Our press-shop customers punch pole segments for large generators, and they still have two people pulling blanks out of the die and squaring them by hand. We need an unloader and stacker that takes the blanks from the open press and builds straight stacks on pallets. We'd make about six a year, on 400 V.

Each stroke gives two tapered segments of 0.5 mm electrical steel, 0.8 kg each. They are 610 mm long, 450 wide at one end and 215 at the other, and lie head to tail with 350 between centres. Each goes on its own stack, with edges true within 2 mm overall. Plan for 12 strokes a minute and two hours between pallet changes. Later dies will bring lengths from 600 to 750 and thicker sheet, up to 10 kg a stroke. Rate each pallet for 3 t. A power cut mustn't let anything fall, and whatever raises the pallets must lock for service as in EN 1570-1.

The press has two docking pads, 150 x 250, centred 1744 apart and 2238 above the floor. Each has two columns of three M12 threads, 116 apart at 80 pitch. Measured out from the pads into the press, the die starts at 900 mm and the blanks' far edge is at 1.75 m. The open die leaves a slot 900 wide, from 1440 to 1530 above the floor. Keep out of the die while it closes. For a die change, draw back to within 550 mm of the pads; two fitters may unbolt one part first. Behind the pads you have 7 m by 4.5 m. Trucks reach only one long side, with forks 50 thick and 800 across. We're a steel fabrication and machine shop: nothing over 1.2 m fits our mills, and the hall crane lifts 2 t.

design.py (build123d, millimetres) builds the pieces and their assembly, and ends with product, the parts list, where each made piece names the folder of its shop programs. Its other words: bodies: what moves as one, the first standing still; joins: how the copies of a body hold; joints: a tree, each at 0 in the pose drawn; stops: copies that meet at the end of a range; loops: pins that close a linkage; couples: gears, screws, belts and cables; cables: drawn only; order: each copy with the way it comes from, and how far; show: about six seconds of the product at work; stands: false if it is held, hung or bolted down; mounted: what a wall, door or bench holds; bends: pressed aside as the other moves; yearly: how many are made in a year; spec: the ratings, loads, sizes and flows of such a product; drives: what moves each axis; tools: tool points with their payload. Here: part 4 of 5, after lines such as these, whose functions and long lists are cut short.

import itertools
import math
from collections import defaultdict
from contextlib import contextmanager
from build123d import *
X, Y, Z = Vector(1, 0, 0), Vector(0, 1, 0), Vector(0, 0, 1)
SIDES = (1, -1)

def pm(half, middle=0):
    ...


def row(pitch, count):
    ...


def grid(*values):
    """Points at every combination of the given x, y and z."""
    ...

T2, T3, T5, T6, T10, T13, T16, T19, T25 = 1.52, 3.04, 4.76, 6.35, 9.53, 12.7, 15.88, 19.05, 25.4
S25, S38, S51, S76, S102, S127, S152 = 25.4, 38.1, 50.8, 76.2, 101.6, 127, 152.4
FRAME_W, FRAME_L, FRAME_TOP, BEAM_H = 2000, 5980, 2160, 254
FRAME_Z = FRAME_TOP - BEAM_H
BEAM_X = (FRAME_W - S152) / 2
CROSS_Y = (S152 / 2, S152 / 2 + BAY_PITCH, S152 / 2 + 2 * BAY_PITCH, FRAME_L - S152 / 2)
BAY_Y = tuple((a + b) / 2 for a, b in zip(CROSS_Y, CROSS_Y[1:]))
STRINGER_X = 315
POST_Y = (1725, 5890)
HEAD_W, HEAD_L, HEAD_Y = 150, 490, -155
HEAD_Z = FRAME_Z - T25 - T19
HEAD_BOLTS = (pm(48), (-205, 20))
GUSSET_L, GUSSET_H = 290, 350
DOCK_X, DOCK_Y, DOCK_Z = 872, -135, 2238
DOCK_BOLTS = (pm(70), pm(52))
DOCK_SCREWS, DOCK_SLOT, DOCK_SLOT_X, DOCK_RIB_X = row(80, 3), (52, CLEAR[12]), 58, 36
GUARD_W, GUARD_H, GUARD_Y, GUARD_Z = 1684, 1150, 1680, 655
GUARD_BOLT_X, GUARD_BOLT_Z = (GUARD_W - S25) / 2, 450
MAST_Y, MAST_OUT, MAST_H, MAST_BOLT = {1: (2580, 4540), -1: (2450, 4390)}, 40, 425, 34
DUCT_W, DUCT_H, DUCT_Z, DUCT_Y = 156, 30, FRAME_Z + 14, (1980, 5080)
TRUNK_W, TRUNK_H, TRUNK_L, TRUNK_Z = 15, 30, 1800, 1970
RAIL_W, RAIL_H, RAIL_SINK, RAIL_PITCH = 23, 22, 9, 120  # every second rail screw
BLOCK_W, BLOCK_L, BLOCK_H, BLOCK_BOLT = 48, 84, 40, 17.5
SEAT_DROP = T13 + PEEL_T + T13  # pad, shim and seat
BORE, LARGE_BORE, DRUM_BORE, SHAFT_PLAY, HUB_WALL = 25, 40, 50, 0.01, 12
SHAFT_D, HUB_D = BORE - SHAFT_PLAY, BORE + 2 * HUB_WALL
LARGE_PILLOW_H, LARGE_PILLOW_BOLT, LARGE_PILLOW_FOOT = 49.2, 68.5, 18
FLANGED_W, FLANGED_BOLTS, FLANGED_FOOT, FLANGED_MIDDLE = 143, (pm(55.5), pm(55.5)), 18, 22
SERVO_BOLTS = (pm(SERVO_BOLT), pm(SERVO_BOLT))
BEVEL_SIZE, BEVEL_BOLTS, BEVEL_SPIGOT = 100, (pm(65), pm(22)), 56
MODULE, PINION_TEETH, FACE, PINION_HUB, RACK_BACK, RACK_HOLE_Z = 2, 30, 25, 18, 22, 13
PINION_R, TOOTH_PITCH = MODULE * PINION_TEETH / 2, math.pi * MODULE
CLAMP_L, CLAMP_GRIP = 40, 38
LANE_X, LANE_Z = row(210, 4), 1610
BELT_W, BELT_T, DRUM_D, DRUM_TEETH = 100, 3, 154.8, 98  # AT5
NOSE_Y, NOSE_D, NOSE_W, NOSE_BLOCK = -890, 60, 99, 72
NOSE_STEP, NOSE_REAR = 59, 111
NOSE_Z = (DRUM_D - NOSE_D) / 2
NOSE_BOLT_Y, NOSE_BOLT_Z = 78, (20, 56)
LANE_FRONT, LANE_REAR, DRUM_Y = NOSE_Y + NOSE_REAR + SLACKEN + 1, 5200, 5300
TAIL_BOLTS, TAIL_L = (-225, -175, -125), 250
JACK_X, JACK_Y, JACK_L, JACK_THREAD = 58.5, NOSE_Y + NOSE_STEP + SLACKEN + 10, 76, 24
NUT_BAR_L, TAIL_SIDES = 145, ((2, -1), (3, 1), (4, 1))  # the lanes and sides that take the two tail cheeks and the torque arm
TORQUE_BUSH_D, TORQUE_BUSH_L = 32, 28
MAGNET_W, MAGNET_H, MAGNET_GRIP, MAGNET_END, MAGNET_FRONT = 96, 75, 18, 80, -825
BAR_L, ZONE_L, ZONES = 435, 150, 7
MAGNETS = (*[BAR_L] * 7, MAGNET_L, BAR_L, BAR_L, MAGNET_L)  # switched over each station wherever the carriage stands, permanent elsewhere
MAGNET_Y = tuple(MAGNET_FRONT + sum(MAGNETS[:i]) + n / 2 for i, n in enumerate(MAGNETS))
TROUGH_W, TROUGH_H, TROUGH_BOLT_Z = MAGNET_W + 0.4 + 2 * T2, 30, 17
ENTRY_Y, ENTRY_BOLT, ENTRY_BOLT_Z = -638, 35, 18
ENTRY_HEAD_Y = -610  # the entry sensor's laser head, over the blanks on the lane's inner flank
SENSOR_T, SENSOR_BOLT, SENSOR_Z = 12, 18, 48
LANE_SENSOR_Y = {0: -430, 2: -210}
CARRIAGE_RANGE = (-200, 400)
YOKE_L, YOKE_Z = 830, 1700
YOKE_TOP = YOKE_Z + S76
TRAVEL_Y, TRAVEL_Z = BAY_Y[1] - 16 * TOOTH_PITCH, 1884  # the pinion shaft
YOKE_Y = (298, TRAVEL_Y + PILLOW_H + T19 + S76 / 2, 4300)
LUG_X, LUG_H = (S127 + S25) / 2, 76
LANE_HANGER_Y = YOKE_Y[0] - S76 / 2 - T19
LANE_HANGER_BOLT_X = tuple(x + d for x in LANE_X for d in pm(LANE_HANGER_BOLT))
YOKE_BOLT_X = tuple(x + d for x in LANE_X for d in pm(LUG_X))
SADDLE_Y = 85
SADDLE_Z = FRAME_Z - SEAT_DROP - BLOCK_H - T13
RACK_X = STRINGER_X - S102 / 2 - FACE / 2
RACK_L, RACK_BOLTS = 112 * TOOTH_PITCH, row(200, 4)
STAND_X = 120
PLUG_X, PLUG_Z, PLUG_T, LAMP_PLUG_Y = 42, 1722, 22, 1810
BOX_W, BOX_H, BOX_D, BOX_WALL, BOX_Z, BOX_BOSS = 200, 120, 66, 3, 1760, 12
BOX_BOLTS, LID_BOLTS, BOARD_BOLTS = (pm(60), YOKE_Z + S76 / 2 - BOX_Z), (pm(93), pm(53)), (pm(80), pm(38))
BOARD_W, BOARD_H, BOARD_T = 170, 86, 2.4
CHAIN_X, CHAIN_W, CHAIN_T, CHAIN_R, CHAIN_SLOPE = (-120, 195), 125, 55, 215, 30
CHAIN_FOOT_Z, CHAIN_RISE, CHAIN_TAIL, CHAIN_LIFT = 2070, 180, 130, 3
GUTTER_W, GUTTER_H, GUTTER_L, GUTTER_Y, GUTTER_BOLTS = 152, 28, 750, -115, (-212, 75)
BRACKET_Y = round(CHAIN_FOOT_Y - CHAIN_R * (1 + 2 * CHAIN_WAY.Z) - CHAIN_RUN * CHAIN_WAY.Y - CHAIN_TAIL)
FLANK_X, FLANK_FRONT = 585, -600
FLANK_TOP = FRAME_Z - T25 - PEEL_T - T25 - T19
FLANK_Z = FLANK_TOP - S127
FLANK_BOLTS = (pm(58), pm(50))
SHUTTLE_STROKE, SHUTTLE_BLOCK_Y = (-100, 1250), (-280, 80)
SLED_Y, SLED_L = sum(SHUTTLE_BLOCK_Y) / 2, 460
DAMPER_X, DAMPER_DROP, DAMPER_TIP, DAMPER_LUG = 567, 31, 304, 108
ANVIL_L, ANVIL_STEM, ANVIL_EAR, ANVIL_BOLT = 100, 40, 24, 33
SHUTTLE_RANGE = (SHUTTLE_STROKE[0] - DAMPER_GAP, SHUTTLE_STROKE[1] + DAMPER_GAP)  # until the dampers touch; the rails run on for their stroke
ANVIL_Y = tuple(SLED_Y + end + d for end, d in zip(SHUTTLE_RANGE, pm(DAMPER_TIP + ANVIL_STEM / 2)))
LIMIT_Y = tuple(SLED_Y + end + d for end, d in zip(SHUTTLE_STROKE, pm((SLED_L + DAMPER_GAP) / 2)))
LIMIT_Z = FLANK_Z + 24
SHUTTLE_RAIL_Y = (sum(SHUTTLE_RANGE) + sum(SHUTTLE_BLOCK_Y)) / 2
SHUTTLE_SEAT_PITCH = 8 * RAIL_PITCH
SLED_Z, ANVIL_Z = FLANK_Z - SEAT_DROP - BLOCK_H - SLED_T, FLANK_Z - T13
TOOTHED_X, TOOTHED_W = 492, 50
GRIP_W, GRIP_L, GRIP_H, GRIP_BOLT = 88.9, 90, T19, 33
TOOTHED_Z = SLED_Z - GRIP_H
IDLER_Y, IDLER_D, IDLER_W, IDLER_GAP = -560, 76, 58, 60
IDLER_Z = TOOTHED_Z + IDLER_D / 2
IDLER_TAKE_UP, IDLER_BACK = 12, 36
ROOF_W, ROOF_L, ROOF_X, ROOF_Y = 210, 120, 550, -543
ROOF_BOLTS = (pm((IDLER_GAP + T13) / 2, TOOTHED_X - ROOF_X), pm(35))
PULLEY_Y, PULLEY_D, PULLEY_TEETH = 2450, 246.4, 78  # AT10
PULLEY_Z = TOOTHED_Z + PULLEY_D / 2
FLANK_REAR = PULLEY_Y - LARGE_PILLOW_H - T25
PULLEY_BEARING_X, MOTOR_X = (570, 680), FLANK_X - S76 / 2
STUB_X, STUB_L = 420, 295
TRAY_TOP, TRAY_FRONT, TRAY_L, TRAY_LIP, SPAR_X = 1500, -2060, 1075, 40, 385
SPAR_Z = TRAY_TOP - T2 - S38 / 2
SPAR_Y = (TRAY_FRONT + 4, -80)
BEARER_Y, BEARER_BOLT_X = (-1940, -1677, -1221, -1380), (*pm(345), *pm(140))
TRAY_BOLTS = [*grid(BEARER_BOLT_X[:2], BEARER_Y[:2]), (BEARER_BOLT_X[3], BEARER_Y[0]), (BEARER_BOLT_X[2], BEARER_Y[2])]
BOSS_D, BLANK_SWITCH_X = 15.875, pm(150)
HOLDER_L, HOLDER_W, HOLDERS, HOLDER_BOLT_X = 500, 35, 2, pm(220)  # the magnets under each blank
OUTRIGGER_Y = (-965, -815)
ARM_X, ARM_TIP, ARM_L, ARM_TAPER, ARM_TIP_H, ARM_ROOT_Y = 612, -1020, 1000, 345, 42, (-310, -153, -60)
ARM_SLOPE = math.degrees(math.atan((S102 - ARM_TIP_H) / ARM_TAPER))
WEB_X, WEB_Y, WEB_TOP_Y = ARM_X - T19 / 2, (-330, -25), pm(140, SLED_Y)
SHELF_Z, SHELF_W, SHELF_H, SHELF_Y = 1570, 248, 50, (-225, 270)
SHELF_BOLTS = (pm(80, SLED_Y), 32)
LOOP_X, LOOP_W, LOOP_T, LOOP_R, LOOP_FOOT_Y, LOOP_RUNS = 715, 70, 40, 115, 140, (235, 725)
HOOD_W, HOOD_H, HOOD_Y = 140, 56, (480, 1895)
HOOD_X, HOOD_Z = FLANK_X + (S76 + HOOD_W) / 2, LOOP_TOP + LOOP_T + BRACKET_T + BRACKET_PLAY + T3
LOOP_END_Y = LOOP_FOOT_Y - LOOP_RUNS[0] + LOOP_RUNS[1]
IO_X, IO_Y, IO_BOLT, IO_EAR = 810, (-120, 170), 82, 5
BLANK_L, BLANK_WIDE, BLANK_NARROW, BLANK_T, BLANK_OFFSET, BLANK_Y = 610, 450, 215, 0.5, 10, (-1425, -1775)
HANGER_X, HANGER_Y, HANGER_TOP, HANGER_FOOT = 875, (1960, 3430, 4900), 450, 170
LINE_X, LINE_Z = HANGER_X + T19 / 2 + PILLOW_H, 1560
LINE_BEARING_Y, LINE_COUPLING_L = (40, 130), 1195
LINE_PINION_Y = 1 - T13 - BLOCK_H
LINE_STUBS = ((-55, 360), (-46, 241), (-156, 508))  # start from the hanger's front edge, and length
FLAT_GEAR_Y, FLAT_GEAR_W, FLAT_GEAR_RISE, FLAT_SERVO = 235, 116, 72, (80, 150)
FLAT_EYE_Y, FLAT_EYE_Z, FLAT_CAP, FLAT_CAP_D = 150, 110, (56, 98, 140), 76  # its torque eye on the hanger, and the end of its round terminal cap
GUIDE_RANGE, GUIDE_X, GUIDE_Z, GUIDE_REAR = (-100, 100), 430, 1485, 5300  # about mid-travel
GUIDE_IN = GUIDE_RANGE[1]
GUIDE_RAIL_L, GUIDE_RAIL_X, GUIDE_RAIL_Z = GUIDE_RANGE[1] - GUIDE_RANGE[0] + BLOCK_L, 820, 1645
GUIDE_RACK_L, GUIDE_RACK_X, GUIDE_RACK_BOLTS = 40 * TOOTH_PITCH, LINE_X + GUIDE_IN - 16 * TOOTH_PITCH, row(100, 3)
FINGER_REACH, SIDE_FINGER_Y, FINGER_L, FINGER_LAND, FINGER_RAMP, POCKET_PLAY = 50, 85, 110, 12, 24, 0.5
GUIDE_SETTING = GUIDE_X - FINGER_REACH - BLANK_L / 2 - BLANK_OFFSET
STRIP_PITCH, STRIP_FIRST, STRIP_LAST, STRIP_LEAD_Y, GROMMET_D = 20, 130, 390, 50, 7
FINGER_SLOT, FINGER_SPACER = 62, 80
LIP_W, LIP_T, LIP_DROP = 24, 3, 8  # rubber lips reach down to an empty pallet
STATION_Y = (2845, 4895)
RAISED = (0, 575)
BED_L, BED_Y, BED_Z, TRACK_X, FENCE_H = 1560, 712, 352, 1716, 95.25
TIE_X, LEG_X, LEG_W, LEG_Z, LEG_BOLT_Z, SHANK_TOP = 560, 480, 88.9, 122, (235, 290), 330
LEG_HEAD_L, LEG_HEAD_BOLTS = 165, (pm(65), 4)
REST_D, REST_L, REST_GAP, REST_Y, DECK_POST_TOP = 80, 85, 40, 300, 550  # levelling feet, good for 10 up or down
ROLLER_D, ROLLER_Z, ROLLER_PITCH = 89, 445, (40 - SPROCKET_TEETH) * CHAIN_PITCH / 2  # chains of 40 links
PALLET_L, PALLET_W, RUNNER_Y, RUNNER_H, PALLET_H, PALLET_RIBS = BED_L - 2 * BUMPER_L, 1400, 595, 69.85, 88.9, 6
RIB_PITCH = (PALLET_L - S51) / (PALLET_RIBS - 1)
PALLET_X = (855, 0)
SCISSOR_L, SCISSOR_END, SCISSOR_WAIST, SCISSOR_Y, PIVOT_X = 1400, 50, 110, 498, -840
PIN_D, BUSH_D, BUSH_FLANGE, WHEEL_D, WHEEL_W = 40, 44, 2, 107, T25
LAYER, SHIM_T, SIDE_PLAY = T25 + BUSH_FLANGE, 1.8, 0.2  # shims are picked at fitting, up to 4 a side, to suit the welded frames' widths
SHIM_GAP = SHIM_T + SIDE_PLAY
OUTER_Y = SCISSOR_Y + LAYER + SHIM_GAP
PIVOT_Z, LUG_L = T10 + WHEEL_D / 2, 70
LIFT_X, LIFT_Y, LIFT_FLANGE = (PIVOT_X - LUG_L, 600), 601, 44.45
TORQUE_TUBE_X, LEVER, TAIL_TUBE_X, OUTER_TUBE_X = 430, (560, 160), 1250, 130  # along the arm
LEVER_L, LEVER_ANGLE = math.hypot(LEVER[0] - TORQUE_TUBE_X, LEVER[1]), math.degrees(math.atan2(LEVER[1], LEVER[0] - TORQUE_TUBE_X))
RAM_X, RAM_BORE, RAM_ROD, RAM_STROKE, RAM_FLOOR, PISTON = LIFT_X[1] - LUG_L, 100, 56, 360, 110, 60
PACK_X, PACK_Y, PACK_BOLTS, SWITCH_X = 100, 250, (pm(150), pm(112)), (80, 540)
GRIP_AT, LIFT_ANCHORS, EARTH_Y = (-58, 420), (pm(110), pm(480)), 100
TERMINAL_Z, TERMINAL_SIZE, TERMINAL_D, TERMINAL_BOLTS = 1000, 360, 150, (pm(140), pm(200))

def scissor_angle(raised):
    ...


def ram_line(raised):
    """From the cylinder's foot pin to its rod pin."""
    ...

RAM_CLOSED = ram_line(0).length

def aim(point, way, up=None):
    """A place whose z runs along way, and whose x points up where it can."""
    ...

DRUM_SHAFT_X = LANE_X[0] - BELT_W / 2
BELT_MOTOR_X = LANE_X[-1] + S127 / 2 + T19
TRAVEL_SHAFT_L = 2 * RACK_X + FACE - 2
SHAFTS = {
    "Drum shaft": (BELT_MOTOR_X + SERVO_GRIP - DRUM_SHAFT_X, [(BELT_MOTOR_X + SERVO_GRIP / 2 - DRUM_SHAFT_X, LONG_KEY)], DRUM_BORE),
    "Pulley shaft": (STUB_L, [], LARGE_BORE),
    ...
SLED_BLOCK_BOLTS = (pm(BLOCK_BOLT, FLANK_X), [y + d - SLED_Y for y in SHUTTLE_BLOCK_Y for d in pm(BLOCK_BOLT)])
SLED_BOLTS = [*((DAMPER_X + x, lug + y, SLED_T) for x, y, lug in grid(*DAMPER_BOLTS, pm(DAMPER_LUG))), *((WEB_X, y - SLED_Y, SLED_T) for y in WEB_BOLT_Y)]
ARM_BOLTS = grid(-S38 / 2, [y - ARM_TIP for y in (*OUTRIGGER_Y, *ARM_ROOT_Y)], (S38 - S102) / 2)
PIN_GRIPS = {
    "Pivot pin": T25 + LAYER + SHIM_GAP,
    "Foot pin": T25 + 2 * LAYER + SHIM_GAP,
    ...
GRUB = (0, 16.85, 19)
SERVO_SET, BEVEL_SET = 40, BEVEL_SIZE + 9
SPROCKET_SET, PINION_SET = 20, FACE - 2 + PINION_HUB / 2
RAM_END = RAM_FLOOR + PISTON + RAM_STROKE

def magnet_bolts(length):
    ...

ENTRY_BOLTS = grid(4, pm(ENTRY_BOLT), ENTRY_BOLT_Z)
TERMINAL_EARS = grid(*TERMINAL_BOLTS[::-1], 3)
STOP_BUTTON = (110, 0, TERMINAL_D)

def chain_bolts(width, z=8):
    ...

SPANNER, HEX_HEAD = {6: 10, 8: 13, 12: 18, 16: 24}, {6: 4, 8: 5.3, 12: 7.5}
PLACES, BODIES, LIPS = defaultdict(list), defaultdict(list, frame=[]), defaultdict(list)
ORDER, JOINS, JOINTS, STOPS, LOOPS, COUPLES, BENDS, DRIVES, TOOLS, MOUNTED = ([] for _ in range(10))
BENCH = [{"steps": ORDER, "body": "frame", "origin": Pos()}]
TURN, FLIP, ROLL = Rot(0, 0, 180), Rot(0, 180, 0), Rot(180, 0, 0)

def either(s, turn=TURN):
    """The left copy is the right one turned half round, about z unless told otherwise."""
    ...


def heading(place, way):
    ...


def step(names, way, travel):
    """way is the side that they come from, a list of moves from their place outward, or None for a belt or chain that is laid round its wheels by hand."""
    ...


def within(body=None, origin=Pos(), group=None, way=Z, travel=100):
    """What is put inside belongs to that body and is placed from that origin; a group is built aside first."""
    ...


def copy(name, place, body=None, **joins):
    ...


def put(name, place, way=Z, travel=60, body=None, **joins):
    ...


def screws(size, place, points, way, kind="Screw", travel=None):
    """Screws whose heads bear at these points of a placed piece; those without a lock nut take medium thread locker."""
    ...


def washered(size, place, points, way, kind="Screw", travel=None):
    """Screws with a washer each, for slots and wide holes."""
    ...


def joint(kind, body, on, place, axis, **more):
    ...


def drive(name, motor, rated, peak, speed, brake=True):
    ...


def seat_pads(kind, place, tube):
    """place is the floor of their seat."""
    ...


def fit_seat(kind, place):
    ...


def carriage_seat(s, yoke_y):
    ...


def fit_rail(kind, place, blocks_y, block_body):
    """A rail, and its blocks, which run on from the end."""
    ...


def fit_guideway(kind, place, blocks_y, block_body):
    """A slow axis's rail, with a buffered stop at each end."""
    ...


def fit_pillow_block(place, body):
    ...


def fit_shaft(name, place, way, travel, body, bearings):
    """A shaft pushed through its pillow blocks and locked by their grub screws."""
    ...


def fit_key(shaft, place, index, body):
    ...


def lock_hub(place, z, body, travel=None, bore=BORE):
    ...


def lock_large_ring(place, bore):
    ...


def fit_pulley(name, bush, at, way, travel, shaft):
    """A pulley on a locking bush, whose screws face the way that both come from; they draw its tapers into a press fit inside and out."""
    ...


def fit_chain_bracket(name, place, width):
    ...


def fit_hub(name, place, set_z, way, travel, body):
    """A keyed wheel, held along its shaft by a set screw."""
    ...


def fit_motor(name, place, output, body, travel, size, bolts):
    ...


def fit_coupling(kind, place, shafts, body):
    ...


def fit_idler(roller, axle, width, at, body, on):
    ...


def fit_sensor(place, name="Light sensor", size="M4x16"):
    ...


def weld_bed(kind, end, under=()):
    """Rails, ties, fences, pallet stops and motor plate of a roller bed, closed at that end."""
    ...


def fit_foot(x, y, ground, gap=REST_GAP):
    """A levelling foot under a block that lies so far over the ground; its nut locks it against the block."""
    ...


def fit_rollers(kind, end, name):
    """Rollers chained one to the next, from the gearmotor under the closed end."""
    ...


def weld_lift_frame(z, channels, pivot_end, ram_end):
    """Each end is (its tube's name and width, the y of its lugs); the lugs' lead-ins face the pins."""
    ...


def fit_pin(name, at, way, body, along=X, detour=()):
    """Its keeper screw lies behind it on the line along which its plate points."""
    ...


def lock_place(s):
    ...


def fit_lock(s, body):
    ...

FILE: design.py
def fit_station(n, raised, pallet_x):
    inner, outer, deck, barrel, lift, pallet = (f"{word} {n}" for word in ("inner arms", "outer arms", "deck", "cylinder", "lift", "pallet"))
    angle = scissor_angle(raised)
    rising, falling = Pos(PIVOT_X, 0, PIVOT_Z) * Rot(0, -angle, 0), Pos(PIVOT_X, 0, BED_Z + raised - PIVOT_Z) * Rot(0, angle, 0)
    lug_y, wheel_y, rest_x = SCISSOR_Y - SHIM_GAP - LAYER, OUTER_Y + LAYER, LIFT_X[0] - S76 / 2

    def spot(arm, along, y=0, above=0):
        return (arm * Pos(along, y, above)).position

    def fit_wheel(arm, s, on):
        body, place = f"{on} {'far' if s > 0 else 'near'} wheel", aim(spot(arm, SCISSOR_L, s * wheel_y), s * Y)
        with within(body, place, body, -s * Y, 50):
            put("Bush", Pos(0, 0, -BUSH_FLANGE), -s * Y, 30, press=put("Lift wheel", Pos()))
        joint("hinge", body, on, place, Y)

    def fit_pivot(name, at, s, body, along=X):
        detour = [Z * 90, X * 130, Z * 300] * (body == deck)  # round the stop beam
        put("Shim ring", aim(at + s * Y * T25, s * Y), detour or Z, SCISSOR_WAIST + PIN_D, body)
        fit_pin(name, at, s * Y, body, along, detour)

    with within(group=f"lift base {n}"):
        forks = [s * (y + T25 / 2) for y in (SCISSOR_Y + LAYER, lug_y) for s in SIDES]
        sides, pivot_beam = weld_lift_frame(S127 / 2, ("Switch channel", "Base channel"), ("Pivot beam", S76, forks), ("Ram beam", S152, pm(1.5 * LAYER)))
        for s, side in zip(SIDES, sides):
            put("Lock sleeve", lock_place(-s), -s * Y, weld=side)
        MOUNTED.append(put("Pack plate", Pos(PACK_X), weld=sides))
    put("Power pack", Pos(PACK_X, PACK_Y, T6))
    screws("M6x12", Pos(PACK_X, PACK_Y, T6), grid(*PACK_BOLTS, 6), Z)
    put("Cord grip", Pos(*GRIP_AT, T6))
    screws("M6x8", Pos(*GRIP_AT, T6), [(0, 18, 2)], Z, "Button screw")
    for x in SWITCH_X:
        fit_sensor(Pos(x, LIFT_FLANGE / 2 - LIFT_Y, S127) * Rot(0, 0, 90))
    for s in SIDES:
        fit_lock(s, f"{lift} {'far' if s > 0 else 'near'} lock")
        fit_wheel(falling, s, outer)
    foot, line = Vector(RAM_X, 0, PIVOT_Z), ram_line(raised)
    way, stroke = line.normalized(), line.length - RAM_CLOSED
    with within(inner, rising, inner, Z, 300):
        tube = put("Torque tube", Pos(TORQUE_TUBE_X))
        for s in SIDES:
            put("Ram lever", Pos(TORQUE_TUBE_X, s * 1.5 * LAYER) * Rot(0, -LEVER_ANGLE, 0), s * Y, SCISSOR_Y, weld=tube)
        arms = [put("Scissor arm", Pos(0, s * (SCISSOR_Y + T25 / 2)) * either(s, ROLL), s * Y, weld=tube) for s in SIDES]
        put("Inner brace", Pos(TAIL_TUBE_X), Z, 200, weld=arms)
        for s, arm in zip(SIDES, arms):
            put("Wheel spacer", aim((SCISSOR_L, s * (SCISSOR_Y + T25), 0), s * Y), s * Y, weld=arm)
        with within(origin=rising.inverse()):
            ram = [copy("Lift cylinder", aim(foot, way, Y.cross(way)), barrel), copy("Lift cylinder rod", aim(foot + line, way, Y.cross(way)), lift)]
            step(ram, -way, RAM_CLOSED)
        for s in SIDES:
            put("Bush", aim((0, s * (SCISSOR_Y - BUSH_FLANGE), 0), s * Y), -s * Y, 30, press=arms[s < 0])
    with within(outer, falling, outer, [-X * 150, Z * 300]):
        brace = put("Outer brace", Pos(OUTER_TUBE_X))
        arms = [put("Outer scissor arm", Pos(0, s * (OUTER_Y + T25 / 2)) * either(s, ROLL), s * Y, weld=brace) for s in SIDES]
        for s, x in grid(SIDES, (0, SCISSOR_L / 2)):
            put("Bush", aim((x, s * (OUTER_Y - BUSH_FLANGE), 0), s * Y), -s * Y, 30, press=arms[s < 0])
    for s in SIDES:
        fit_pivot("Foot pin", spot(rising, 0, s * lug_y), s, "frame")
        fit_pivot("Pivot pin", spot(rising, SCISSOR_L / 2, s * SCISSOR_Y), s, inner, heading(rising, X))
        fit_pin("Lower wheel pin", spot(falling, SCISSOR_L, s * OUTER_Y), s * Y, outer, heading(falling, X))
    fit_pin("Ram pin", foot - Y * PIN_GRIPS["Ram pin"] / 2, Y, "frame", -X)
    fit_pin("Ram pin", foot + line - Y * PIN_GRIPS["Ram pin"] / 2, Y, inner, heading(rising * Rot(0, -LEVER_ANGLE, 0), X))
    with within(deck, group=deck, travel=200):
        with within(origin=Pos(0, 0, raised)):
            sides, end_tube = weld_lift_frame(BED_Z - S127 / 2, ["Lift channel"] * 2, ("Lift end tube", S76, pm(SCISSOR_Y + T25 / 2)), ("Lift end tube", S76, ()))
            for s, side in zip(SIDES, sides):
                put("Flange bar", Pos(0, s * (LIFT_FLANGE / 2 - LIFT_Y), BED_Z), weld=side)
                put("Rest block", Pos(rest_x, s * REST_Y, BED_Z - S127 - S38) * Rot(0, 0, 90), -Z, weld=end_tube)
            posts = grid((BED_L + S76) / 2, [s * (BED_Y + S76 / 2) for s in SIDES])
            for at, rail in zip(posts, weld_bed("Deck", -1, sides)):
                put("Rest block", Pos(*at, REST_GAP), -Z, 30, weld=put("Deck post", Pos(at), X, weld=rail))
            for at in posts:
                fit_foot(*at, 0)
            rests = [fit_foot(rest_x, y, S127, BED_Z - 2 * S127 - S38) for y in pm(REST_Y)]
        for s in SIDES:
            fit_wheel(rising, s, inner)
    for s in SIDES:
        fit_pivot("Pivot pin", spot(falling, 0, s * SCISSOR_Y), s, deck)
        fit_pin("Upper wheel pin", spot(rising, SCISSOR_L, s * SCISSOR_Y), s * Y, inner, heading(rising, X))
    joint("hinge", inner, "frame", rising, Y)
    joint("hinge", outer, inner, rising * Pos(SCISSOR_L / 2), Y)
    joint("hinge", deck, outer, falling, Y)
    joint("hinge", barrel, "frame", Pos(foot), Y)
    joint("slide", lift, barrel, Pos(foot + way * (RAM_END + 35)), way, range=[-stroke, RAM_STROKE - stroke])
    STOPS.extend({"joint": lift, "at": at - stroke, "between": pair} for at, pair in ((0, [rests[0], pivot_beam]), (RAM_STROKE, ram[::-1])))
    y = BENCH[-1]["origin"].position.Y
    LOOPS.extend([
        {"between": [lift, inner], "at": list(spot(rising, LEVER[0], y, LEVER[1])), "axis": list(Y)},
        {"between": ["frame", f"{outer} near wheel"], "type": "slot", "along": list(X), "at": list(spot(falling, SCISSOR_L, y - wheel_y - WHEEL_W / 2)), "axis": list(Y)},
        {"between": [deck, f"{inner} near wheel"], "type": "slot", "along": list(X), "at": list(spot(rising, SCISSOR_L, y - wheel_y - WHEEL_W / 2)), "axis": list(Y)},
    ])
    drive(lift, ram, 141000, 141000, 17)  # 180 bar on a 100 mm piston, 8 l/min; its "brake" is the seat valve
    with within(deck, Pos(0, 0, raised)):
        motor, rollers, deck_stop = fit_rollers("Deck", -1, deck)
    with within(origin=Pos(TRACK_X)):
        with within(group=f"track {n}"):
            weld_bed("Track", 1)
            for s, x in grid(SIDES, pm(LEG_X)):
                leg, count = Pos(x, s * (BED_Y + S38 / 2)) * either(s), len(PLACES["Track leg"]) + 1
                with within(origin=leg, group=f"track leg {count}", way=-Z):
                    put("Leg head", Pos(0, 0, BED_Z - T10), weld=put("Track leg", Pos()))
                    with within(origin=Pos(0, (S51 - S38) / 2 - T5), group=f"track foot {count}", way=-Z, travel=220):
                        shank = put("Leg shank", Pos(), weld=put("Leg foot", Pos(0, 0, REST_GAP)))
                        put("Leg nut bar", Pos(0, S38 / 2 - T5), Z, 125, weld=shank)
                        MOUNTED.append(fit_foot(0, 0, 0))
                    screws("M10x25", Pos(), grid(0, S51 / 2, LEG_BOLT_Z), Y)
                screws("M8x16", leg, grid(*LEG_HEAD_BOLTS, BED_Z + T6), Z, "Hex bolt")
        track_motor, track_rollers, track_stop = fit_rollers("Track", 1, f"track {n}")
    drive(track_rollers[0][0], track_motor, 200, 400, 193)
    with within(pallet, Pos(pallet_x, 0, raised + ROLLER_Z + ROLLER_D / 2), pallet):
        z, caps = RUNNER_H + PALLET_H / 2, {}
        runners = [put("Pallet runner", Pos(0, s * RUNNER_Y, RUNNER_H / 2)) for s in SIDES]
        for (s, runner), end in itertools.product(zip(SIDES, runners), SIDES):
            caps[s, end] = put("Runner cap", Pos(end * (PALLET_L - T10) / 2, s * RUNNER_Y, RUNNER_H / 2), end * X, weld=runner)
        first, last = (put("Pallet end bar", Pos(end * (PALLET_L - S51) / 2, 0, RUNNER_H + PALLET_H - S38 / 2), weld=[caps[s, end] for s in SIDES]) for end in (-1, 1))
        ribs = [first, *(put("Pallet rib", Pos(x, 0, z), weld=runners) for x in row(RIB_PITCH, PALLET_RIBS - 2)), last]
        for s in SIDES:
            side = put("Pallet side", Pos(0, s * (PALLET_W - S76) / 2, z), s * Y, weld=ribs)
            for end in SIDES:
                put("Side cap", Pos(end * (PALLET_L - T3) / 2, s * (PALLET_W - S76) / 2, z), end * X, weld=side)
        sheets = [put("Pallet sheet", Pos(x, 0, RUNNER_H + PALLET_H), weld=ribs[i:i + 2]) for i, x in enumerate(row(RIB_PITCH, PALLET_RIBS - 1))]
        joint("slide", pallet, deck, Pos(), X, range=[-pallet_x, TRACK_X - pallet_x], lifts_off=True, **({"after": {lift: -stroke}} if raised else {}))
        TOOLS.append({"on": sheets[2], "at": list((BENCH[-1]["origin"] * Pos(0, 0, RUNNER_H + PALLET_H + T3)).position), "payload_kg": 3000})
    BENDS.extend([lip, sheet] for lip in LIPS[STATION_Y[n - 1]] for sheet in sheets[1::2])
    if pallet_x:
        next(j for j in JOINTS if j["name"] == lift)["after"] = {pallet: -pallet_x}
    STOPS.extend({"joint": pallet, "at": at - pallet_x, "between": pair} for at, pair in ((0, [caps[1, -1], deck_stop]), (TRACK_X, [caps[1, 1], track_stop])))
    COUPLES.append({"follows": rollers[-1][0], "drive": pallet, "between": [rollers[-1][1], runners[0]], "friction": True})
    for couple in COUPLES:
        if couple["follows"].startswith(f"{deck} roller") and "belt" in couple:
            couple.update(follows=couple["drive"], drive=couple["follows"], between=couple["between"][::-1])
    drive(pallet, motor, 4400, 4600, 150)  # 200 N m on rollers of 89; beyond 4.6 kN they slip under a full pallet
    return stroke


# ---- Frame

def fit_frame():
    for s, y in itertools.product(SIDES, POST_Y):
        with within(origin=Pos(s * BEAM_X, y), group=f"post {len(PLACES['Post']) + 1}"):
            MOUNTED.append(put("Post foot", Pos()))
            post = put("Post", Pos(0, 0, T19), weld=MOUNTED[-1])
            head = put("Post head", Pos(0, HEAD_Y, HEAD_Z), weld=post)
            put("Post gusset", Pos(0, -S152 / 2, HEAD_Z), -Y, weld=[post, head])
            if y == POST_Y[0]:
                for z in pm(GUARD_BOLT_Z, GUARD_Z):
                    put("Guard tab", Pos(s * (GUARD_BOLT_X - BEAM_X), GUARD_Y + S25 / 2 - y, z), -s * X, weld=post)
                for z in pm(TERMINAL_BOLTS[1][1], TERMINAL_Z) * (s < 0):
                    put("Box strap", Pos(-S152 / 2, 0, z), -X, weld=post)
    with within(group="top frame"):
        z = FRAME_Z + BEAM_H / 2
        sides = {s: put("Right long beam" if s > 0 else "Left long beam", Pos(s * BEAM_X, FRAME_L / 2, z) * either(s, FLIP), s * X) for s in SIDES}
        cross = [put("Cross beam" if 0 < i < 3 else "End beam", Pos(0, y, z) * either(2 - i), Z, 300, weld=sides.values()) for i, y in enumerate(CROSS_Y)]
        for s in SIDES:
            for i, name in enumerate(("Front stringer", "Rack stringer", "Rear stringer")):
                stringer = put(name, Pos(s * STRINGER_X, BAY_Y[i], FRAME_Z + S102 / 2) * either(s), -Z, 120, weld=cross[i:i + 2])
                seat_pads("Carriage", carriage_seat(s, YOKE_Y[i]), stringer)
            for y in POST_Y:
                put("Post pad", Pos(s * BEAM_X, y + HEAD_Y, FRAME_Z - T25), -Z, weld=sides[s])
            for y, beam in zip(CROSS_Y[:2], cross):
                put("Beam pad", Pos(s * FLANK_X, y, FRAME_Z - T25), -Z, weld=beam)
            put("Dock pad", Pos(s * DOCK_X, CROSS_Y[0], FRAME_TOP), weld=[sides[s], cross[0]])
            for i, y in enumerate(HANGER_Y):
                hanger = put("Shaft hanger", Pos(s * HANGER_X, y, LINE_Z), -Z, weld=sides[s])
                if i != 1:
                    put("Block shelf", Pos(s * GUIDE_RAIL_X, y, GUIDE_RAIL_Z), -Y, weld=hanger)
            put("Torque boss", aim((s * (HANGER_X + T19 / 2), y + FLAT_EYE_Y, LINE_Z + FLAT_EYE_Z), s * X), s * X, weld=hanger)
        put("Cable tray", Pos(-(FRAME_W + DUCT_W) / 2, DUCT_Y[0], DUCT_Z), -X, weld=sides[-1])
        for x in CHAIN_X:
            put("Chain pad", Pos(x, FRAME_L - S152, CHAIN_FOOT_Z - 25), -Y, weld=cross[3])
    for s, y in itertools.product(SIDES, POST_Y):
        screws("M16x40", Pos(s * BEAM_X, y + HEAD_Y, HEAD_Z), grid(*HEAD_BOLTS, 0), -Z, travel=GUSSET_H + 60)


# ---- Shuttle

def fit_shuttle_beam(s):
    side, x, seat_z = "right" if s > 0 else "left", s * FLANK_X, FLANK_Z - SEAT_DROP
    seats = [Pos(x, y, seat_z) * either(s) for y in pm(SHUTTLE_SEAT_PITCH / 2, SHUTTLE_RAIL_Y)]
    with within(group=f"{side} shuttle beam", way=[-Z * 30, -s * X * 100, -Y * 3200]):
        beam = put("Shuttle beam", Pos(x, FLANK_FRONT + T5, FLANK_Z + S127 / 2))
        put("Beam cap", Pos(x, FLANK_FRONT, FLANK_Z + S127 / 2), -Y, weld=beam)
        put("Beam foot", Pos(x, CROSS_Y[0], FLANK_TOP), weld=beam)
        put("Beam foot", Pos(x, CROSS_Y[1], FLANK_TOP + T25), weld=put("Beam riser", Pos(x, CROSS_Y[1], FLANK_TOP), weld=beam))
        for seat in seats:
            seat_pads("Shuttle", seat, beam)
        put("Anvil pad", Pos(s * DAMPER_X, ANVIL_Y[1], ANVIL_Z), -Z, weld=beam)
        put("Idler roof", Pos(s * ROOF_X, ROOF_Y, FLANK_Z - T13 / 2) * either(s, FLIP), -Z, weld=beam)
        if s > 0:
            put("Shuttle motor plate", Pos(MOTOR_X, PULLEY_Y, PULLEY_Z), -X, weld=beam)
            put("Chain hood", Pos(HOOD_X, HOOD_Y[0], HOOD_Z) * FLIP, X, weld=beam)
            fit_chain_bracket("Shuttle chain bracket", Pos(LOOP_X, LOOP_END_Y, HOOD_Z - T3) * FLIP, LOOP_W)
        else:
            put("Bearing plate", Pos(0, FLANK_REAR + T25 / 2, PULLEY_Z) * TURN, Y, weld=beam)
            for y in LIMIT_Y:
                fit_sensor(aim((x - S76 / 2, y, LIMIT_Z), -X))
        for at in pm((IDLER_GAP + T13) / 2, s * TOOTHED_X):
            put("Idler cheek", Pos(at, IDLER_Y, IDLER_Z), -Z)
        screws("M6x25", Pos(s * ROOF_X, ROOF_Y, FLANK_Z) * either(s), grid(*ROOF_BOLTS, 0), Z)
        idler = fit_idler("Shuttle idler", "Shuttle idler axle", IDLER_W, (s * TOOTHED_X, IDLER_Y, IDLER_Z), f"{side} shuttle idler", "frame")
        for way in SIDES:
            screws("M8x25", Pos(s * TOOTHED_X, IDLER_Y, IDLER_Z), [(way * (IDLER_GAP / 2 + T13), 0, 0)], way * X, "Button screw")
            jack = Pos(s * TOOTHED_X + way * (IDLER_GAP + T13) / 2, IDLER_Y, IDLER_Z)
            put("Small lock nut", jack * aim((0, IDLER_BACK, 0), Y), Y, 20)
            screws("M6x45", jack, [(0, 4 + 45, 0)], Y, "Hex bolt")
        for seat in seats:
            fit_seat("Shuttle", seat)
        fit_rail("Shuttle", Pos(x, SHUTTLE_RAIL_Y, seat_z) * FLIP, [y - SHUTTLE_RAIL_Y for y in SHUTTLE_BLOCK_Y], "shuttle")
        for y in ANVIL_Y:
            put("Damper anvil", Pos(s * DAMPER_X, y, ANVIL_Z), -Z)
            screws("M12x35", Pos(s * DAMPER_X, y, ANVIL_Z), grid(0, pm(ANVIL_BOLT), -ANVIL_EAR), -Z, travel=140)
        put("Beam shim", Pos(x, CROSS_Y[0], FLANK_TOP + T19))
        step([copy("Peel shim", Pos(x + u, y + v, FLANK_TOP + T19 + T25)) for y, u, v in grid(CROSS_Y[:2], *FLANK_BOLTS)], Z, 15)  # they level the beam under the welded pads
    for size, y, z in zip(("M12x65", "M12x40"), CROSS_Y, (FLANK_TOP, FLANK_TOP + T25)):
        screws(size, Pos(x, y, z), grid(*FLANK_BOLTS, 0), -Z)
    return f"{side} shuttle idler", idler


def fit_shuttle_drive():
    """The gearbox's own bearings carry the right pulley; a flexible coupling drives the left one. No joint has a key or any play."""
    idlers, body = [fit_shuttle_beam(s) for s in SIDES], "shuttle shaft"
    motor = fit_motor("Shuttle motor", SHUTTLE_FLANGE, ("Shuttle motor output", SHUTTLE_FLANGE), body, 140, "M10x30", SERVO_BOLTS)
    bearings = [aim((-x, PULLEY_Y, PULLEY_Z), -X) for x in PULLEY_BEARING_X]
    for place in bearings:
        step([copy("Large pillow block", place), copy("Large pillow block ring", place, body)], Y, 40)
        washered("M14x40", place, grid(pm(LARGE_PILLOW_BOLT), LARGE_PILLOW_FOOT - LARGE_PILLOW_H, 0), Y)
    with within(body):
        shafts = [motor[1], put("Pulley shaft", aim((-STUB_X, PULLEY_Y, PULLEY_Z), -X), -X, STUB_L + 10)]
        for place in bearings:
            lock_large_ring(place, LARGE_BORE)
        pulleys = [fit_pulley("Shuttle pulley", "Pulley locking bush", (s * TOOTHED_X, PULLEY_Y, PULLEY_Z), -s * X, 110, shaft) for s, shaft in zip(SIDES, shafts)]
    for s, (hinge, idler), pulley in zip(SIDES, idlers, pulleys):
        belt = put("Shuttle belt", Pos(s * TOOTHED_X, 0, TOOTHED_Z), None)
        COUPLES.append({"follows": hinge, "drive": body, "between": [idler, pulley], "belt": belt})
    fit_coupling("Shuttle", aim((0, PULLEY_Y, PULLEY_Z), X), shafts, body)
    joint("slide", "shuttle", "frame", Pos(FLANK_X, SLED_Y, FLANK_Z - SEAT_DROP - RAIL_H), Y, range=list(SHUTTLE_RANGE))
    joint("hinge", body, "frame", bearings[0], X)
    STOPS.extend({"joint": "shuttle", "at": at, "between": [f"Damper-{i}", f"Damper anvil-{i}"]} for i, at in enumerate(SHUTTLE_RANGE, 1))
    COUPLES.append({"follows": body, "drive": "shuttle", "ratio": math.degrees(2 / PULLEY_D), "between": [pulleys[0], "Belt clamp-1"], "belt": "Shuttle belt-1"})
    drive("shuttle", motor, 1400, 3500, 3250)  # 16 N m x 12 x 0.94 at a pitch radius of 124


def fit_shuttle():
    with within("shuttle"):
        for s in SIDES:
            sled = Pos(0, SLED_Y, SLED_Z) * either(s)
            with within(group=f"sled {len(PLACES['Sled plate']) + 1}", way=s * X, travel=200):
                put("Sled plate", sled)
                for y in pm(DAMPER_LUG):
                    put("Damper lug", sled * Pos(DAMPER_X, y, -DAMPER_DROP), -Z)
                put("Sled web", Pos(s * WEB_X, 0, SLED_Z), -Z, 100)
                screws("M8x30", sled, SLED_BOLTS, Z)
            screws("M6x25", sled, grid(*SLED_BLOCK_BOLTS, 0), -Z)
            for way in (-Y, Y):
                damper = aim((s * DAMPER_X, SLED_Y, SLED_Z - DAMPER_DROP), way)
                put("Damper", damper * Pos(0, 0, DAMPER_TIP), way, 40)
                put("Damper nut", damper * Pos(0, 0, DAMPER_LUG + S76 / 2), way, DAMPER_TIP - DAMPER_LUG)
            for y in SHUTTLE_BLOCK_Y:
                put("Belt grip", Pos(s * TOOTHED_X, y, TOOTHED_Z), -s * X, 100)
                clamp = Pos(s * TOOTHED_X, y, TOOTHED_Z - BELT_T - T10)
                put("Belt clamp", clamp, -Z)
                screws("M8x45", clamp, grid(pm(GRIP_BOLT), 0, 0), -Z)

def fit_tray():
    with within("shuttle"):
        with within(origin=Pos(0, 0, SPAR_Z), group="tray", way=-Z, travel=150):
            spars = [put("Tray spar", Pos(s * SPAR_X, SPAR_Y[0]), s * X) for s in SIDES]
            bearers = {y: put("Tray bearer", Pos(0, y), weld=spars) for y in BEARER_Y}
            step([copy("Tray boss", Pos(x, y), weld=bearers[y]) for x, y in TRAY_BOLTS], Z, 50)
            step([copy("Tray boss", aim((x, y, 0), -Y), weld=bearers[y]) for x, y in grid(HOLDER_BOLT_X, BEARER_Y[1::2])], -Y, 50)
            step([copy("Switch pad", aim((x, y + S38 / 2, 0), Y), weld=bearers[y]) for x, y in zip(BLANK_SWITCH_X, BEARER_Y[1::2])], Y, 20)
            rungs = [put("Tray rung", Pos(0, y), weld=spars) for y in (*OUTRIGGER_Y, SPAR_Y[1] - S38)]
            for x in row(LANE_X[1] - LANE_X[0], 3):
                put("Tray tie", Pos(x, sum(OUTRIGGER_Y) / 2), weld=rungs[:2])
            for (s, spar), y in itertools.product(zip(SIDES, spars), OUTRIGGER_Y):
                put("Outrigger", Pos(s * ARM_X, y) * either(s), s * X, weld=spar)
            for s in SIDES:
                arm = Pos(s * (ARM_X + S38 / 2), ARM_TIP, (S102 - S38) / 2)
                with within(origin=arm, group=f"arm {len(PLACES['Shuttle arm']) + 1}", way=s * X):
                    tube = put("Shuttle arm", Pos())
                    put("Arm strap", Pos(0, 0, ARM_TIP_H - S102 / 2) * Rot(ARM_SLOPE, 0, 0), weld=tube)
                    step([copy("Arm sleeve", aim(at, X), weld=tube) for at in ARM_BOLTS], X, 50)
                screws("M10x60", Pos(), grid(s * (ARM_X + S38), OUTRIGGER_Y, 0), s * X)
            for x, y in zip(BLANK_SWITCH_X, BEARER_Y[1::2]):  # under each blank: a switch, and magnets that hold 5 kg to 12 m/s2
                fit_sensor(aim((x, y + S38 / 2 + T10, 0), Y), "Blank switch", "M4x20")
                for i in range(HOLDERS):
                    put("Tray magnet", Pos(0, y - S38 / 2 - i * HOLDER_W), -Y, 20)
                screws("M6x80", Pos(0, y - S38 / 2), grid(HOLDER_BOLT_X, -HOLDERS * HOLDER_W, 0), -Y)
            with within(origin=Pos(0, TRAY_FRONT, TRAY_TOP - SPAR_Z), group="pan"):
                pan = put("Tray pan", FLIP)
                put("Tray edge", Pos(), weld=pan)
            step([copy("Tray washer", Pos(x, y, TRAY_TOP - SPAR_Z)) for x, y in TRAY_BOLTS], Z, 20)
            screws("M6x16", Pos(), [(x, y, TRAY_TOP - SPAR_Z + T2) for x, y in TRAY_BOLTS], Z, "Button screw")
        for s in SIDES:
            screws("M10x55", Pos(), grid(s * (ARM_X + S38), ARM_ROOT_Y, SPAR_Z), s * X)
        shelf, foot = Pos(ARM_X, 0, SHELF_Z), Pos(LOOP_X, LOOP_FOOT_Y, SHELF_Z + T5)
        put("Chain shelf", shelf, X)
        screws("M8x20", shelf, grid(T5, *SHELF_BOLTS), X)
        put("Shuttle cable chain", foot, [-Y * 170, X * 220])
        screws("M6x20", foot, chain_bolts(LOOP_W), Z)
        step([copy("Nylon-insert nut", foot * aim((x, y, -T5), -Z)) for x, y, _ in chain_bolts(LOOP_W)], -Z, 15)
        for y in IO_Y:
            put("Sensor box", Pos(IO_X, y, SHELF_Z + T5))
            screws("M4x10", Pos(IO_X, y, SHELF_Z + T5), grid(0, pm(IO_BOLT), IO_EAR), Z, "Button screw")
        for s, y in zip(SIDES, BLANK_Y):
            put("Pole blank", Pos(-BLANK_OFFSET * s, y, TRAY_TOP) * either(s), rests=pan)
    TOOLS.insert(0, {"on": pan, "at": [0, sum(BLANK_Y) / 2, TRAY_TOP], "payload_kg": 10})


# ---- Lanes

def fit_travel_drive():
    body, flange, place = "travel shaft", aim((-STAND_X, 0, 0), X), aim((-TRAVEL_SHAFT_L / 2, 0, 0), X)
    motor = fit_motor("Setting motor", flange, ("Setting motor output", flange), body, 20, "M8x25", BEVEL_BOLTS)
    bearing = fit_pillow_block(aim((STAND_X, 0, 0), X), body)
    with within(body):
        with within(group=body, way=-X, travel=420):
            shaft = put("Travel shaft", place)
            fit_key(shaft, place, 1, body)
        screws("M6x6", bearing, [(0, SHAFT_D / 2 + 6, GRUB[2])], Y, "Set screw")
    lock_hub(flange, BEVEL_SET, body)
    for s in SIDES:
        fit_key(shaft, place, 1 + s, body)
        fit_hub("Pinion", aim((s * TRAVEL_SHAFT_L / 2, 0, 0), -s * X), PINION_SET, s * X, 45, body)
    joint("hinge", body, "carriage", flange, X)
    drive("carriage", motor, 1400, 3600, 100)  # 2.4 N m x 20 x 0.9 on pinions of radius 30


def fit_yokes():
    for i, (y, name) in enumerate(zip(YOKE_Y, ("Front yoke", "Yoke", "Rear yoke"))):
        for s in SIDES:
            fit_seat("Carriage", carriage_seat(s, y))
            blocks, buffers = fit_guideway("Carriage", carriage_seat(s, y) * FLIP, [-sum(CARRIAGE_RANGE) / 2], "carriage")
        with within("carriage", Pos(0, y)):
            with within(group=name.lower(), way=-Z):
                yoke = put(name, Pos(0, 0, YOKE_Z + S76 / 2))
                for x in pm(STRINGER_X):
                    put("Yoke saddle", Pos(x, 0, SADDLE_Z), weld=put("Yoke riser", Pos(x, 0, YOKE_TOP), weld=yoke))
                if i == 1:
                    put("Gear stand", Pos(-STAND_X, TRAVEL_Y - y, TRAVEL_Z), -Y, weld=yoke)
                    put("Bearing stand", Pos(STAND_X, -S76 / 2 - T19, TRAVEL_Z), -Y, weld=yoke)
                    with within(origin=Pos(0, TRAVEL_Y - y, TRAVEL_Z)):
                        fit_travel_drive()
            screws("M6x20", Pos(), grid([x + d for x in pm(STRINGER_X) for d in pm(BLOCK_BOLT)], pm(BLOCK_BOLT, SADDLE_Y), SADDLE_Z), -Z)
    joint("slide", "carriage", "frame", Pos(STRINGER_X, YOKE_Y[1] + SADDLE_Y, FRAME_Z - SEAT_DROP - RAIL_H), Y, range=list(CARRIAGE_RANGE))
    STOPS.extend({"joint": "carriage", "at": at, "between": [blocks[0], buffer]} for at, buffer in zip(CARRIAGE_RANGE, buffers))


def fit_lane(n):
    beam = put("Lane beam", Pos(0, 0, S76 / 2))
    put("Magnet strip", Pos(0, 0, T5), Y, LANE_REAR - LANE_FRONT + 10, weld=beam)
    put("Nose block", Pos(0, LANE_FRONT), -Y, weld=beam)
    for s in SIDES:
        if (n, s) in TAIL_SIDES:
            put("Nut bar", Pos(s * (S127 / 2 - T5 - T13 / 2), DRUM_Y, S76 / 2), Y, NUT_BAR_L + 10, weld=beam)
        put("Jack lug", Pos(s * JACK_X, JACK_Y, -T19 / 2), -Z, weld=beam)
        for y in YOKE_Y[1:]:
            put("Lane lug", Pos(s * LUG_X, y, YOKE_Z - LANE_Z), s * X, weld=beam)
    put("Lane hanger", Pos(0, LANE_HANGER_Y), Z, 80, weld=beam)
    put("Slide tape", Pos(0, 0, S76), [Z * 5, Y * (YOKE_Y[0] - LANE_FRONT), Z * 130], glue=beam)  # by its own elastic acrylic adhesive
    for y, length in zip(MAGNET_Y, MAGNETS):
        put("Magnet bar" if length == BAR_L else "Switched magnet", Pos(0, y), -Z, 90)
        screws("M8x35", Pos(0, y), magnet_bolts(length), -Z)
        put("Short trough" if length == BAR_L else "Long trough", Pos(0, y, -MAGNET_H - T2), -Z)
        for s in SIDES:
            screws("M5x10", Pos(0, y), [(s * TROUGH_W / 2, 0, TROUGH_BOLT_Z - MAGNET_H)], s * X, "Button screw")
    for s in SIDES:
        put("Lock nut", aim((s * JACK_X, JACK_Y, -T19 / 2), -Y), -Y, 10)
        screws("M8x50", Pos(s * JACK_X, NOSE_Y + NOSE_STEP, -T19 / 2), [(0, HEX_HEAD[8], 0)], -Y, "Hex bolt")
        put("Nose cheek", Pos(s * (S102 + T13) / 2, NOSE_Y), s * X)
    rollers = {body: fit_idler("Nose roller", "Nose axle", NOSE_W, (0, NOSE_Y, z), body, "carriage")
               for body, z in zip((f"lane {n} lower roller", f"lane {n} upper roller"), pm(NOSE_Z))}
    for s in SIDES:
        screws("M8x25", Pos(s * S127 / 2, NOSE_Y), grid(0, 0, pm(NOSE_Z)), s * X, "Button screw")
        washered("M8x25", Pos(s * S127 / 2, NOSE_Y), grid(0, NOSE_BOLT_Y, NOSE_BOLT_Z), s * X, "Button screw")
    if n - 1 in LANE_SENSOR_Y:
        fit_sensor(aim((S127 / 2, LANE_SENSOR_Y[n - 1], SENSOR_Z), X))
    if n == len(LANE_X):
        fit_sensor(aim((-S127 / 2, ENTRY_HEAD_Y, SENSOR_Z), -X), "Entry sensor head")
    return rollers


def fit_belt_drive():
    """One shaft on two self-aligning bearings carries all four drums and the motor; each belt is tensioned at its own nose."""
    cheek_x, place = LANE_X[2] + S127 / 2 + T19, aim((DRUM_SHAFT_X, 0, 0), X)
    with within("belts", group="drum shaft", way=Y, travel=200):
        shaft, drums = put("Drum shaft", place), {}
        for s in SIDES:
            drums[s * LANE_X[2]] = fit_pulley("Drive drum", "Drum locking bush", (s * LANE_X[2], 0, 0), s * X, 440, shaft)
            flange = aim((s * cheek_x, 0, 0), s * X)
            with within("carriage", group=f"tail cheek {len(PLACES['Tail cheek']) + 1}", way=s * X, travel=320):
                put("Tail cheek", Pos(s * (cheek_x - T19 / 2)))
                step([copy("Drum bearing", flange), copy("Drum bearing inner ring", flange * Pos(0, 0, FLANGED_MIDDLE), "belts")], s * X, 20)
                screws("M14x35", flange, grid(*FLANGED_BOLTS, FLANGED_FOOT), Z)
            lock_large_ring(flange * Pos(0, 0, FLANGED_MIDDLE), DRUM_BORE)
            drums[s * LANE_X[3]] = fit_pulley("Drive drum", "Drum locking bush", (s * LANE_X[3], 0, 0), s * X, 230, shaft)
        fit_key(shaft, place, 0, "belts")
    for s in SIDES:
        screws("M12x35", Pos(), grid(s * cheek_x, TAIL_BOLTS, S76 / 2), s * X, "Hex bolt", 40)
    flange, eye = aim((BELT_MOTOR_X, 0, 0), X), aim((BELT_MOTOR_X - T19, TAIL_BOLTS[1], S76 / 2), X)
    with within(group="belt motor", way=X):
        put("Torque bush", eye, X, 30, press=put("Torque arm", Pos(BELT_MOTOR_X)))
        motor = fit_motor("Belt motor", flange, ("Belt motor output", flange), "belts", 20, "M10x25", SERVO_BOLTS)
    lock_hub(flange, SERVO_SET, "belts", 75, DRUM_BORE)
    screws("M12x45", eye, [(0, 0, TORQUE_BUSH_L)], Z)
    joint("hinge", "belts", "carriage", Pos(cheek_x + FLANGED_MIDDLE), X)
    drive("belts", motor, 90, 250, 1800, brake=False)  # 9.5 N m x 10 x 0.95; 2.45 m/s at 490 a turn
    return [drums[x] for x in LANE_X]


def fit_lanes():
    noses = []
    with within("carriage"):
        for n, x in enumerate(LANE_X, 1):
            with within(origin=Pos(x, 0, LANE_Z), group=f"lane {n}", way=-Z, travel=200):
                noses.append(fit_lane(n))
        screws("M10x30", Pos(), grid(YOKE_BOLT_X, YOKE_Y[1:], YOKE_Z + T6), Z, travel=S76 + 30)
        washered("M10x25", Pos(), grid(LANE_HANGER_BOLT_X, YOKE_Y[0] - S76 / 2 + T6, YOKE_Z + S76 / 2), Y, travel=S76 + 30)
        sensor = Pos(LANE_X[-1] + S127 / 2, ENTRY_Y, LANE_Z)
        put("Entry sensor", sensor, -Z, 110)
        screws("M4x10", sensor, ENTRY_BOLTS, X, "Button screw")
        with within(origin=Pos(0, DRUM_Y, LANE_Z)):
            drums = fit_belt_drive()
        for x, drum, rollers in zip(LANE_X, drums, noses):
            belt = put("Lane belt", Pos(x, 0, LANE_Z), None)
            COUPLES.extend({"follows": body, "drive": "belts", "between": [roller, drum], "belt": belt} for body, roller in rollers.items())
        for s in SIDES:
            with within("frame", Pos(s * RACK_X, BAY_Y[1], TRAVEL_Z + PINION_R)):
                rack = put("Carriage rack", Pos(), Z, 100)
                washered("M6x35", Pos(), grid(-s * FACE / 2, RACK_BOLTS, RACK_HOLE_Z), -s * X)
        COUPLES.append({"follows": "travel shaft", "drive": "carriage", "ratio": math.degrees(1 / PINION_R), "between": ["Pinion-2", rack]})


# ---- Side guides

def fit_stop_fingers(s, station, wide):
    """Two fingers, set to the tapered flanks of a blank whose wide end lies on the side named by wide."""
    x, z = GUIDE_X - T13 - FINGER_SPACER - T6 / 2, GUIDE_Z + S38 / 2
    from_root = BLANK_L / 2 + BLANK_OFFSET + s * wide * (x - GUIDE_SETTING) + T6 / 2
    land = (BLANK_NARROW + (BLANK_WIDE - BLANK_NARROW) * from_root / BLANK_L) / 2 + POCKET_PLAY
    bolts = STRIP_PITCH * round((land + FINGER_SLOT) / STRIP_PITCH)
    for end in SIDES:
        put("Finger spacer", Pos(s * (GUIDE_X - T13 - FINGER_SPACER / 2), station + end * bolts, z), -s * X)
        place = Pos(s * x, station + end * land, GUIDE_Z) * Rot(0, 0, 90 * end)
        LIPS[station].append(put("Finger lip", place * Pos(0, end * wide * (T6 + LIP_T) / 2), -Z, 25, glue=put("Stop finger", place, -s * X)))
        washered("M8x100", Pos(s * (x - T6 / 2), station + end * bolts, z), grid(0, pm(STRIP_PITCH / 2), 0), -s * X)


def fit_side_guide(s):
    guide, body = (f"{'right' if s > 0 else 'left'} {word}" for word in ("guide", "line shaft"))
    seats = [y - T13 - BLOCK_H for y in HANGER_Y[::2]]
    with within(guide, Pos(-s * GUIDE_IN), guide, [-Y * 20, -Z * 250]):
        bar = put("Guide bar", Pos(s * (GUIDE_X + S51 / 2), 0, GUIDE_Z + S38 / 2))
        for station in STATION_Y:
            strip = put("Finger strip", Pos(s * (GUIDE_X - T13 / 2), station, GUIDE_Z + S38 / 2), -s * X, weld=bar)
            for y in pm(SIDE_FINGER_Y, station):
                put("Side finger", Pos(s * (GUIDE_X - FINGER_REACH), y, GUIDE_Z) * either(s), -s * X, weld=strip)
        for y in seats:
            put("Guide slide", Pos(s * GUIDE_RAIL_X, y - T13 / 2, GUIDE_RAIL_Z) * either(s), s * X, weld=bar)
        for y in seats:
            blocks, buffers = fit_guideway("Guide", aim((s * GUIDE_RAIL_X, y, GUIDE_RAIL_Z), Y, s * Z), [GUIDE_IN], "frame")
            place = Pos(s * GUIDE_RACK_X, y + FACE / 2, LINE_Z + PINION_R) * Rot(0, 0, 90)
            rack = put("Guide rack", place, Y)
            screws("M6x35", place, grid(FACE / 2, GUIDE_RACK_BOLTS, RACK_HOLE_Z), X)
        for station, wide in zip(STATION_Y, (-1, 1)):  # the rear station takes the leading blank of each pair
            fit_sensor(aim((s * (GUIDE_X - T13), station, GUIDE_Z + S38 / 2), -s * X), size="M4x20")
            put("Lead grommet", aim((s * (GUIDE_X + S51), station + STRIP_LEAD_Y, GUIDE_Z + S38 / 2), -s * X), s * X, 70, press=bar)
            fit_stop_fingers(s, station, wide)
    for y in HANGER_Y[::2]:
        screws("M6x20", Pos(s * GUIDE_RAIL_X, y, GUIDE_RAIL_Z), grid(pm(BLOCK_BOLT), 0, pm(BLOCK_BOLT)), Y)
    shafts, pinions = [], []
    for y, (start, _), name in zip(HANGER_Y, LINE_STUBS, ("Front line shaft", "Middle line shaft", "Rear line shaft")):
        rings = [fit_pillow_block(aim((s * LINE_X, y + d, LINE_Z), s * Y), body) for d in LINE_BEARING_Y]
        place = aim((s * LINE_X, y + start, LINE_Z), Y)
        shafts.append(fit_shaft(name, place, Y, 360, body, rings))
        for i in range(len(SHAFTS[name][1])):
            fit_key(shafts[-1], place, i, body)
        if SHAFTS[name][1]:
            pinions.append(fit_hub("Pinion", aim((s * LINE_X, y + LINE_PINION_Y, LINE_Z), Y), PINION_SET, -Y, 5 - start, body))
    for i in (0, 1):
        fit_coupling("Line", aim((s * LINE_X, HANGER_Y[i + 1] + LINE_STUBS[i + 1][0] + CLAMP_GRIP - LINE_COUPLING_L / 2, LINE_Z), Y), shafts[i:i + 2], body)
    flange = aim((s * LINE_X, HANGER_Y[2] + FLAT_GEAR_Y, LINE_Z), Y)
    eye = aim((s * (LINE_X - TORQUE_BUSH_L / 2), HANGER_Y[2] + FLAT_EYE_Y, LINE_Z + FLAT_EYE_Z), s * X)
    with within(group=f"{guide} motor", way=Y, travel=220):
        motor = [copy("Guide motor", flange), copy("Guide motor output", flange, body)]
        step(motor, Z, 20)
        put("Torque bush", eye, s * X, 30, press=motor[0])
    screws("M12x45", eye, [(0, 0, TORQUE_BUSH_L)], Z)
    lock_hub(flange, BEVEL_SET, body)
    travel = [end - GUIDE_IN for end in GUIDE_RANGE]
    joint("slide", guide, "frame", Pos(s * GUIDE_RAIL_X, seats[1] + RAIL_H, GUIDE_RAIL_Z), -s * X, range=travel)
    joint("hinge", body, "frame", flange, Y)
    STOPS.extend({"joint": guide, "at": at, "between": [buffer, blocks[0]]} for at, buffer in zip(travel, buffers))
    COUPLES.append({"follows": body, "drive": guide, "ratio": -s * math.degrees(1 / PINION_R), "between": [pinions[1], rack]})
    drive(guide, motor, 1400, 3600, 20)


# ---- Docks, guard and electrics

def fit_trim():
    for s in SIDES:
        with within(origin=Pos(s * DOCK_X)):
            with within(group=f"dock {len(PLACES['Dock base']) + 1}"):
                base = put("Dock base", Pos(0, CROSS_Y[0], FRAME_TOP + T19))
                ribs = [put("Dock rib", Pos(x, 0, FRAME_TOP + 2 * T19), weld=base) for x in pm(DOCK_RIB_X)]
                put("Dock back", Pos(0, DOCK_Y + T19, DOCK_Z), -Y, weld=ribs)
                put("Dock plate", Pos(0, DOCK_Y, DOCK_Z), -Y)
                screws("M12x35", Pos(0, DOCK_Y, DOCK_Z), grid(0, 0, DOCK_SCREWS), -Y, "Countersunk screw")
            screws("M12x35", Pos(0, CROSS_Y[0]), grid(*DOCK_BOLTS, FRAME_TOP + 2 * T19), Z)
        for y in MAST_Y[s]:
            mast = Pos(s * (FRAME_W / 2 + MAST_OUT), y, FRAME_Z + BEAM_H / 2) * either(s)
            with within(origin=mast, group=f"lamp {len(PLACES['Lamp tube']) + 1}", way=s * X):
                below = put("Lamp bracket", Pos())
                for part in ("tube", "base", "lens", "cap"):
                    below = put(f"Lamp {part}", Pos(), press=below)  # as sold, the tube is clamped and the rest have bayonets
            screws("M6x16", mast, grid(8 - MAST_OUT, pm(MAST_BOLT), 0), X)
    put("Lamp trunking", Pos((FRAME_W + TRUNK_W) / 2, sum(MAST_Y[1]) / 2, TRUNK_Z), X, glue="Right long beam-1")
    with within(origin=Pos(0, GUARD_Y, GUARD_Z)):
        with within(group="guard", way=-Y):
            rails = [put("Guard rail", Pos(0, 0, s * (GUARD_H - S25) / 2), s * Z) for s in SIDES]
            stiles = [put("Guard stile", Pos(s * GUARD_BOLT_X), s * X, weld=rails) for s in SIDES]
            step([copy("Guard sleeve", aim((s * GUARD_BOLT_X, -S25 / 2, z), Y), weld=stile) for s, stile in zip(SIDES, stiles) for z in pm(GUARD_BOLT_Z)], -Y, 40)
            half = put("Guard sheet", Pos(0, -S25 / 2) * Rot(90, 0, 0) * TURN, -Y, weld=[*rails, stiles[1]])
            put("Guard sheet", Pos(0, -S25 / 2) * Rot(90, 0, 0), -Y, weld=[*rails, stiles[0], half])
        screws("M8x35", Pos(), grid(pm(GUARD_BOLT_X), -S25 / 2 - T2, pm(GUARD_BOLT_Z)), -Y)
    with within("carriage"):
        with within(origin=Pos(0, YOKE_Y[2], YOKE_TOP)):
            with within(group="gutters", way=[Z * 5, -X * 5, Z * 40]):
                bar = put("Gutter bar", Pos())
                for x in CHAIN_X:
                    put("Chain gutter", Pos(x, GUTTER_Y, T13), weld=bar)
                for x in CHAIN_X:
                    fit_chain_bracket("Top chain bracket", Pos(x, BRACKET_Y - YOKE_Y[2], T13 + T3) * TURN, CHAIN_W)
            screws("M6x20", Pos(), grid(GUTTER_BOLTS, 0, T13), Z)
        for x in LANE_X:
            plug = aim((x + PLUG_X, LANE_HANGER_Y, PLUG_Z), -Y)
            put("Lane plug", plug, -Y)
            screws("M4x30", plug, [(0, 0, PLUG_T)], Z)
        put("Board box", BOARD_BOX, Y)
        screws("M6x10", BOARD_BOX, grid(*BOX_BOLTS, BOX_WALL), Z, "Button screw", BOX_D + 15)
        put("Magnet board", BOARD_BOX * Pos(0, 0, BOX_BOSS), Y)
        screws("M3x8", BOARD_BOX, grid(*BOARD_BOLTS, BOX_BOSS + BOARD_T), Z, travel=BOX_D + 15)
        put("Board box lid", BOARD_BOX * Pos(0, 0, BOX_D), Y)
        screws("M4x16", BOARD_BOX, grid(*LID_BOLTS, BOX_D + 4), Z)
    plug = Pos(STRINGER_X, LAMP_PLUG_Y, FRAME_Z + S102)
    put("Lane plug", plug)
    screws("M4x30", plug, [(0, 0, PLUG_T)], Z)
    for x in CHAIN_X:
        foot = Pos(x, FRAME_L - S152 - T13, CHAIN_FOOT_Z) * Rot(90, 0, 0) * TURN
        put("Top cable chain", foot, Z, 30)
        screws("M6x16", foot, chain_bolts(CHAIN_W), Z)
    put("Terminal box", TERMINAL_BOX, -X)
    screws("M8x12", TERMINAL_BOX, TERMINAL_EARS, Z)
    put("Earth lug", EARTH_POINT, -X)
    screws("M8x12", EARTH_POINT, [(0, 0, 3)], Z)
    put("Emergency stop", TERMINAL_BOX * Pos(STOP_BUTTON), -X)


SHUTTLE_FLANGE = aim((MOTOR_X, PULLEY_Y, PULLEY_Z), X)
BELT_FLANGE = aim((BELT_MOTOR_X, DRUM_Y, LANE_Z), X)
BOARD_BOX = aim((0, YOKE_Y[0] + S76 / 2, BOX_Z), Y, -X)
TERMINAL_BOX = aim((-FRAME_W / 2 - T10, POST_Y[0], TERMINAL_Z), -X)
EARTH_POINT = TERMINAL_BOX * Pos(TERMINAL_BOLTS[1][0], EARTH_Y)

fit_frame()
fit_shuttle_drive()
fit_shuttle()
fit_yokes()
fit_lanes()
for hand in SIDES:
    fit_side_guide(hand)
fit_trim()
fit_tray()
STROKES = []
for number, (station_y, raised_by, out_by) in enumerate(zip(STATION_Y, RAISED, PALLET_X), 1):
    with within(origin=Pos(0, station_y), group=f"station {number}", way=X, travel=2400):
        STROKES.append(fit_station(number, raised_by, out_by))
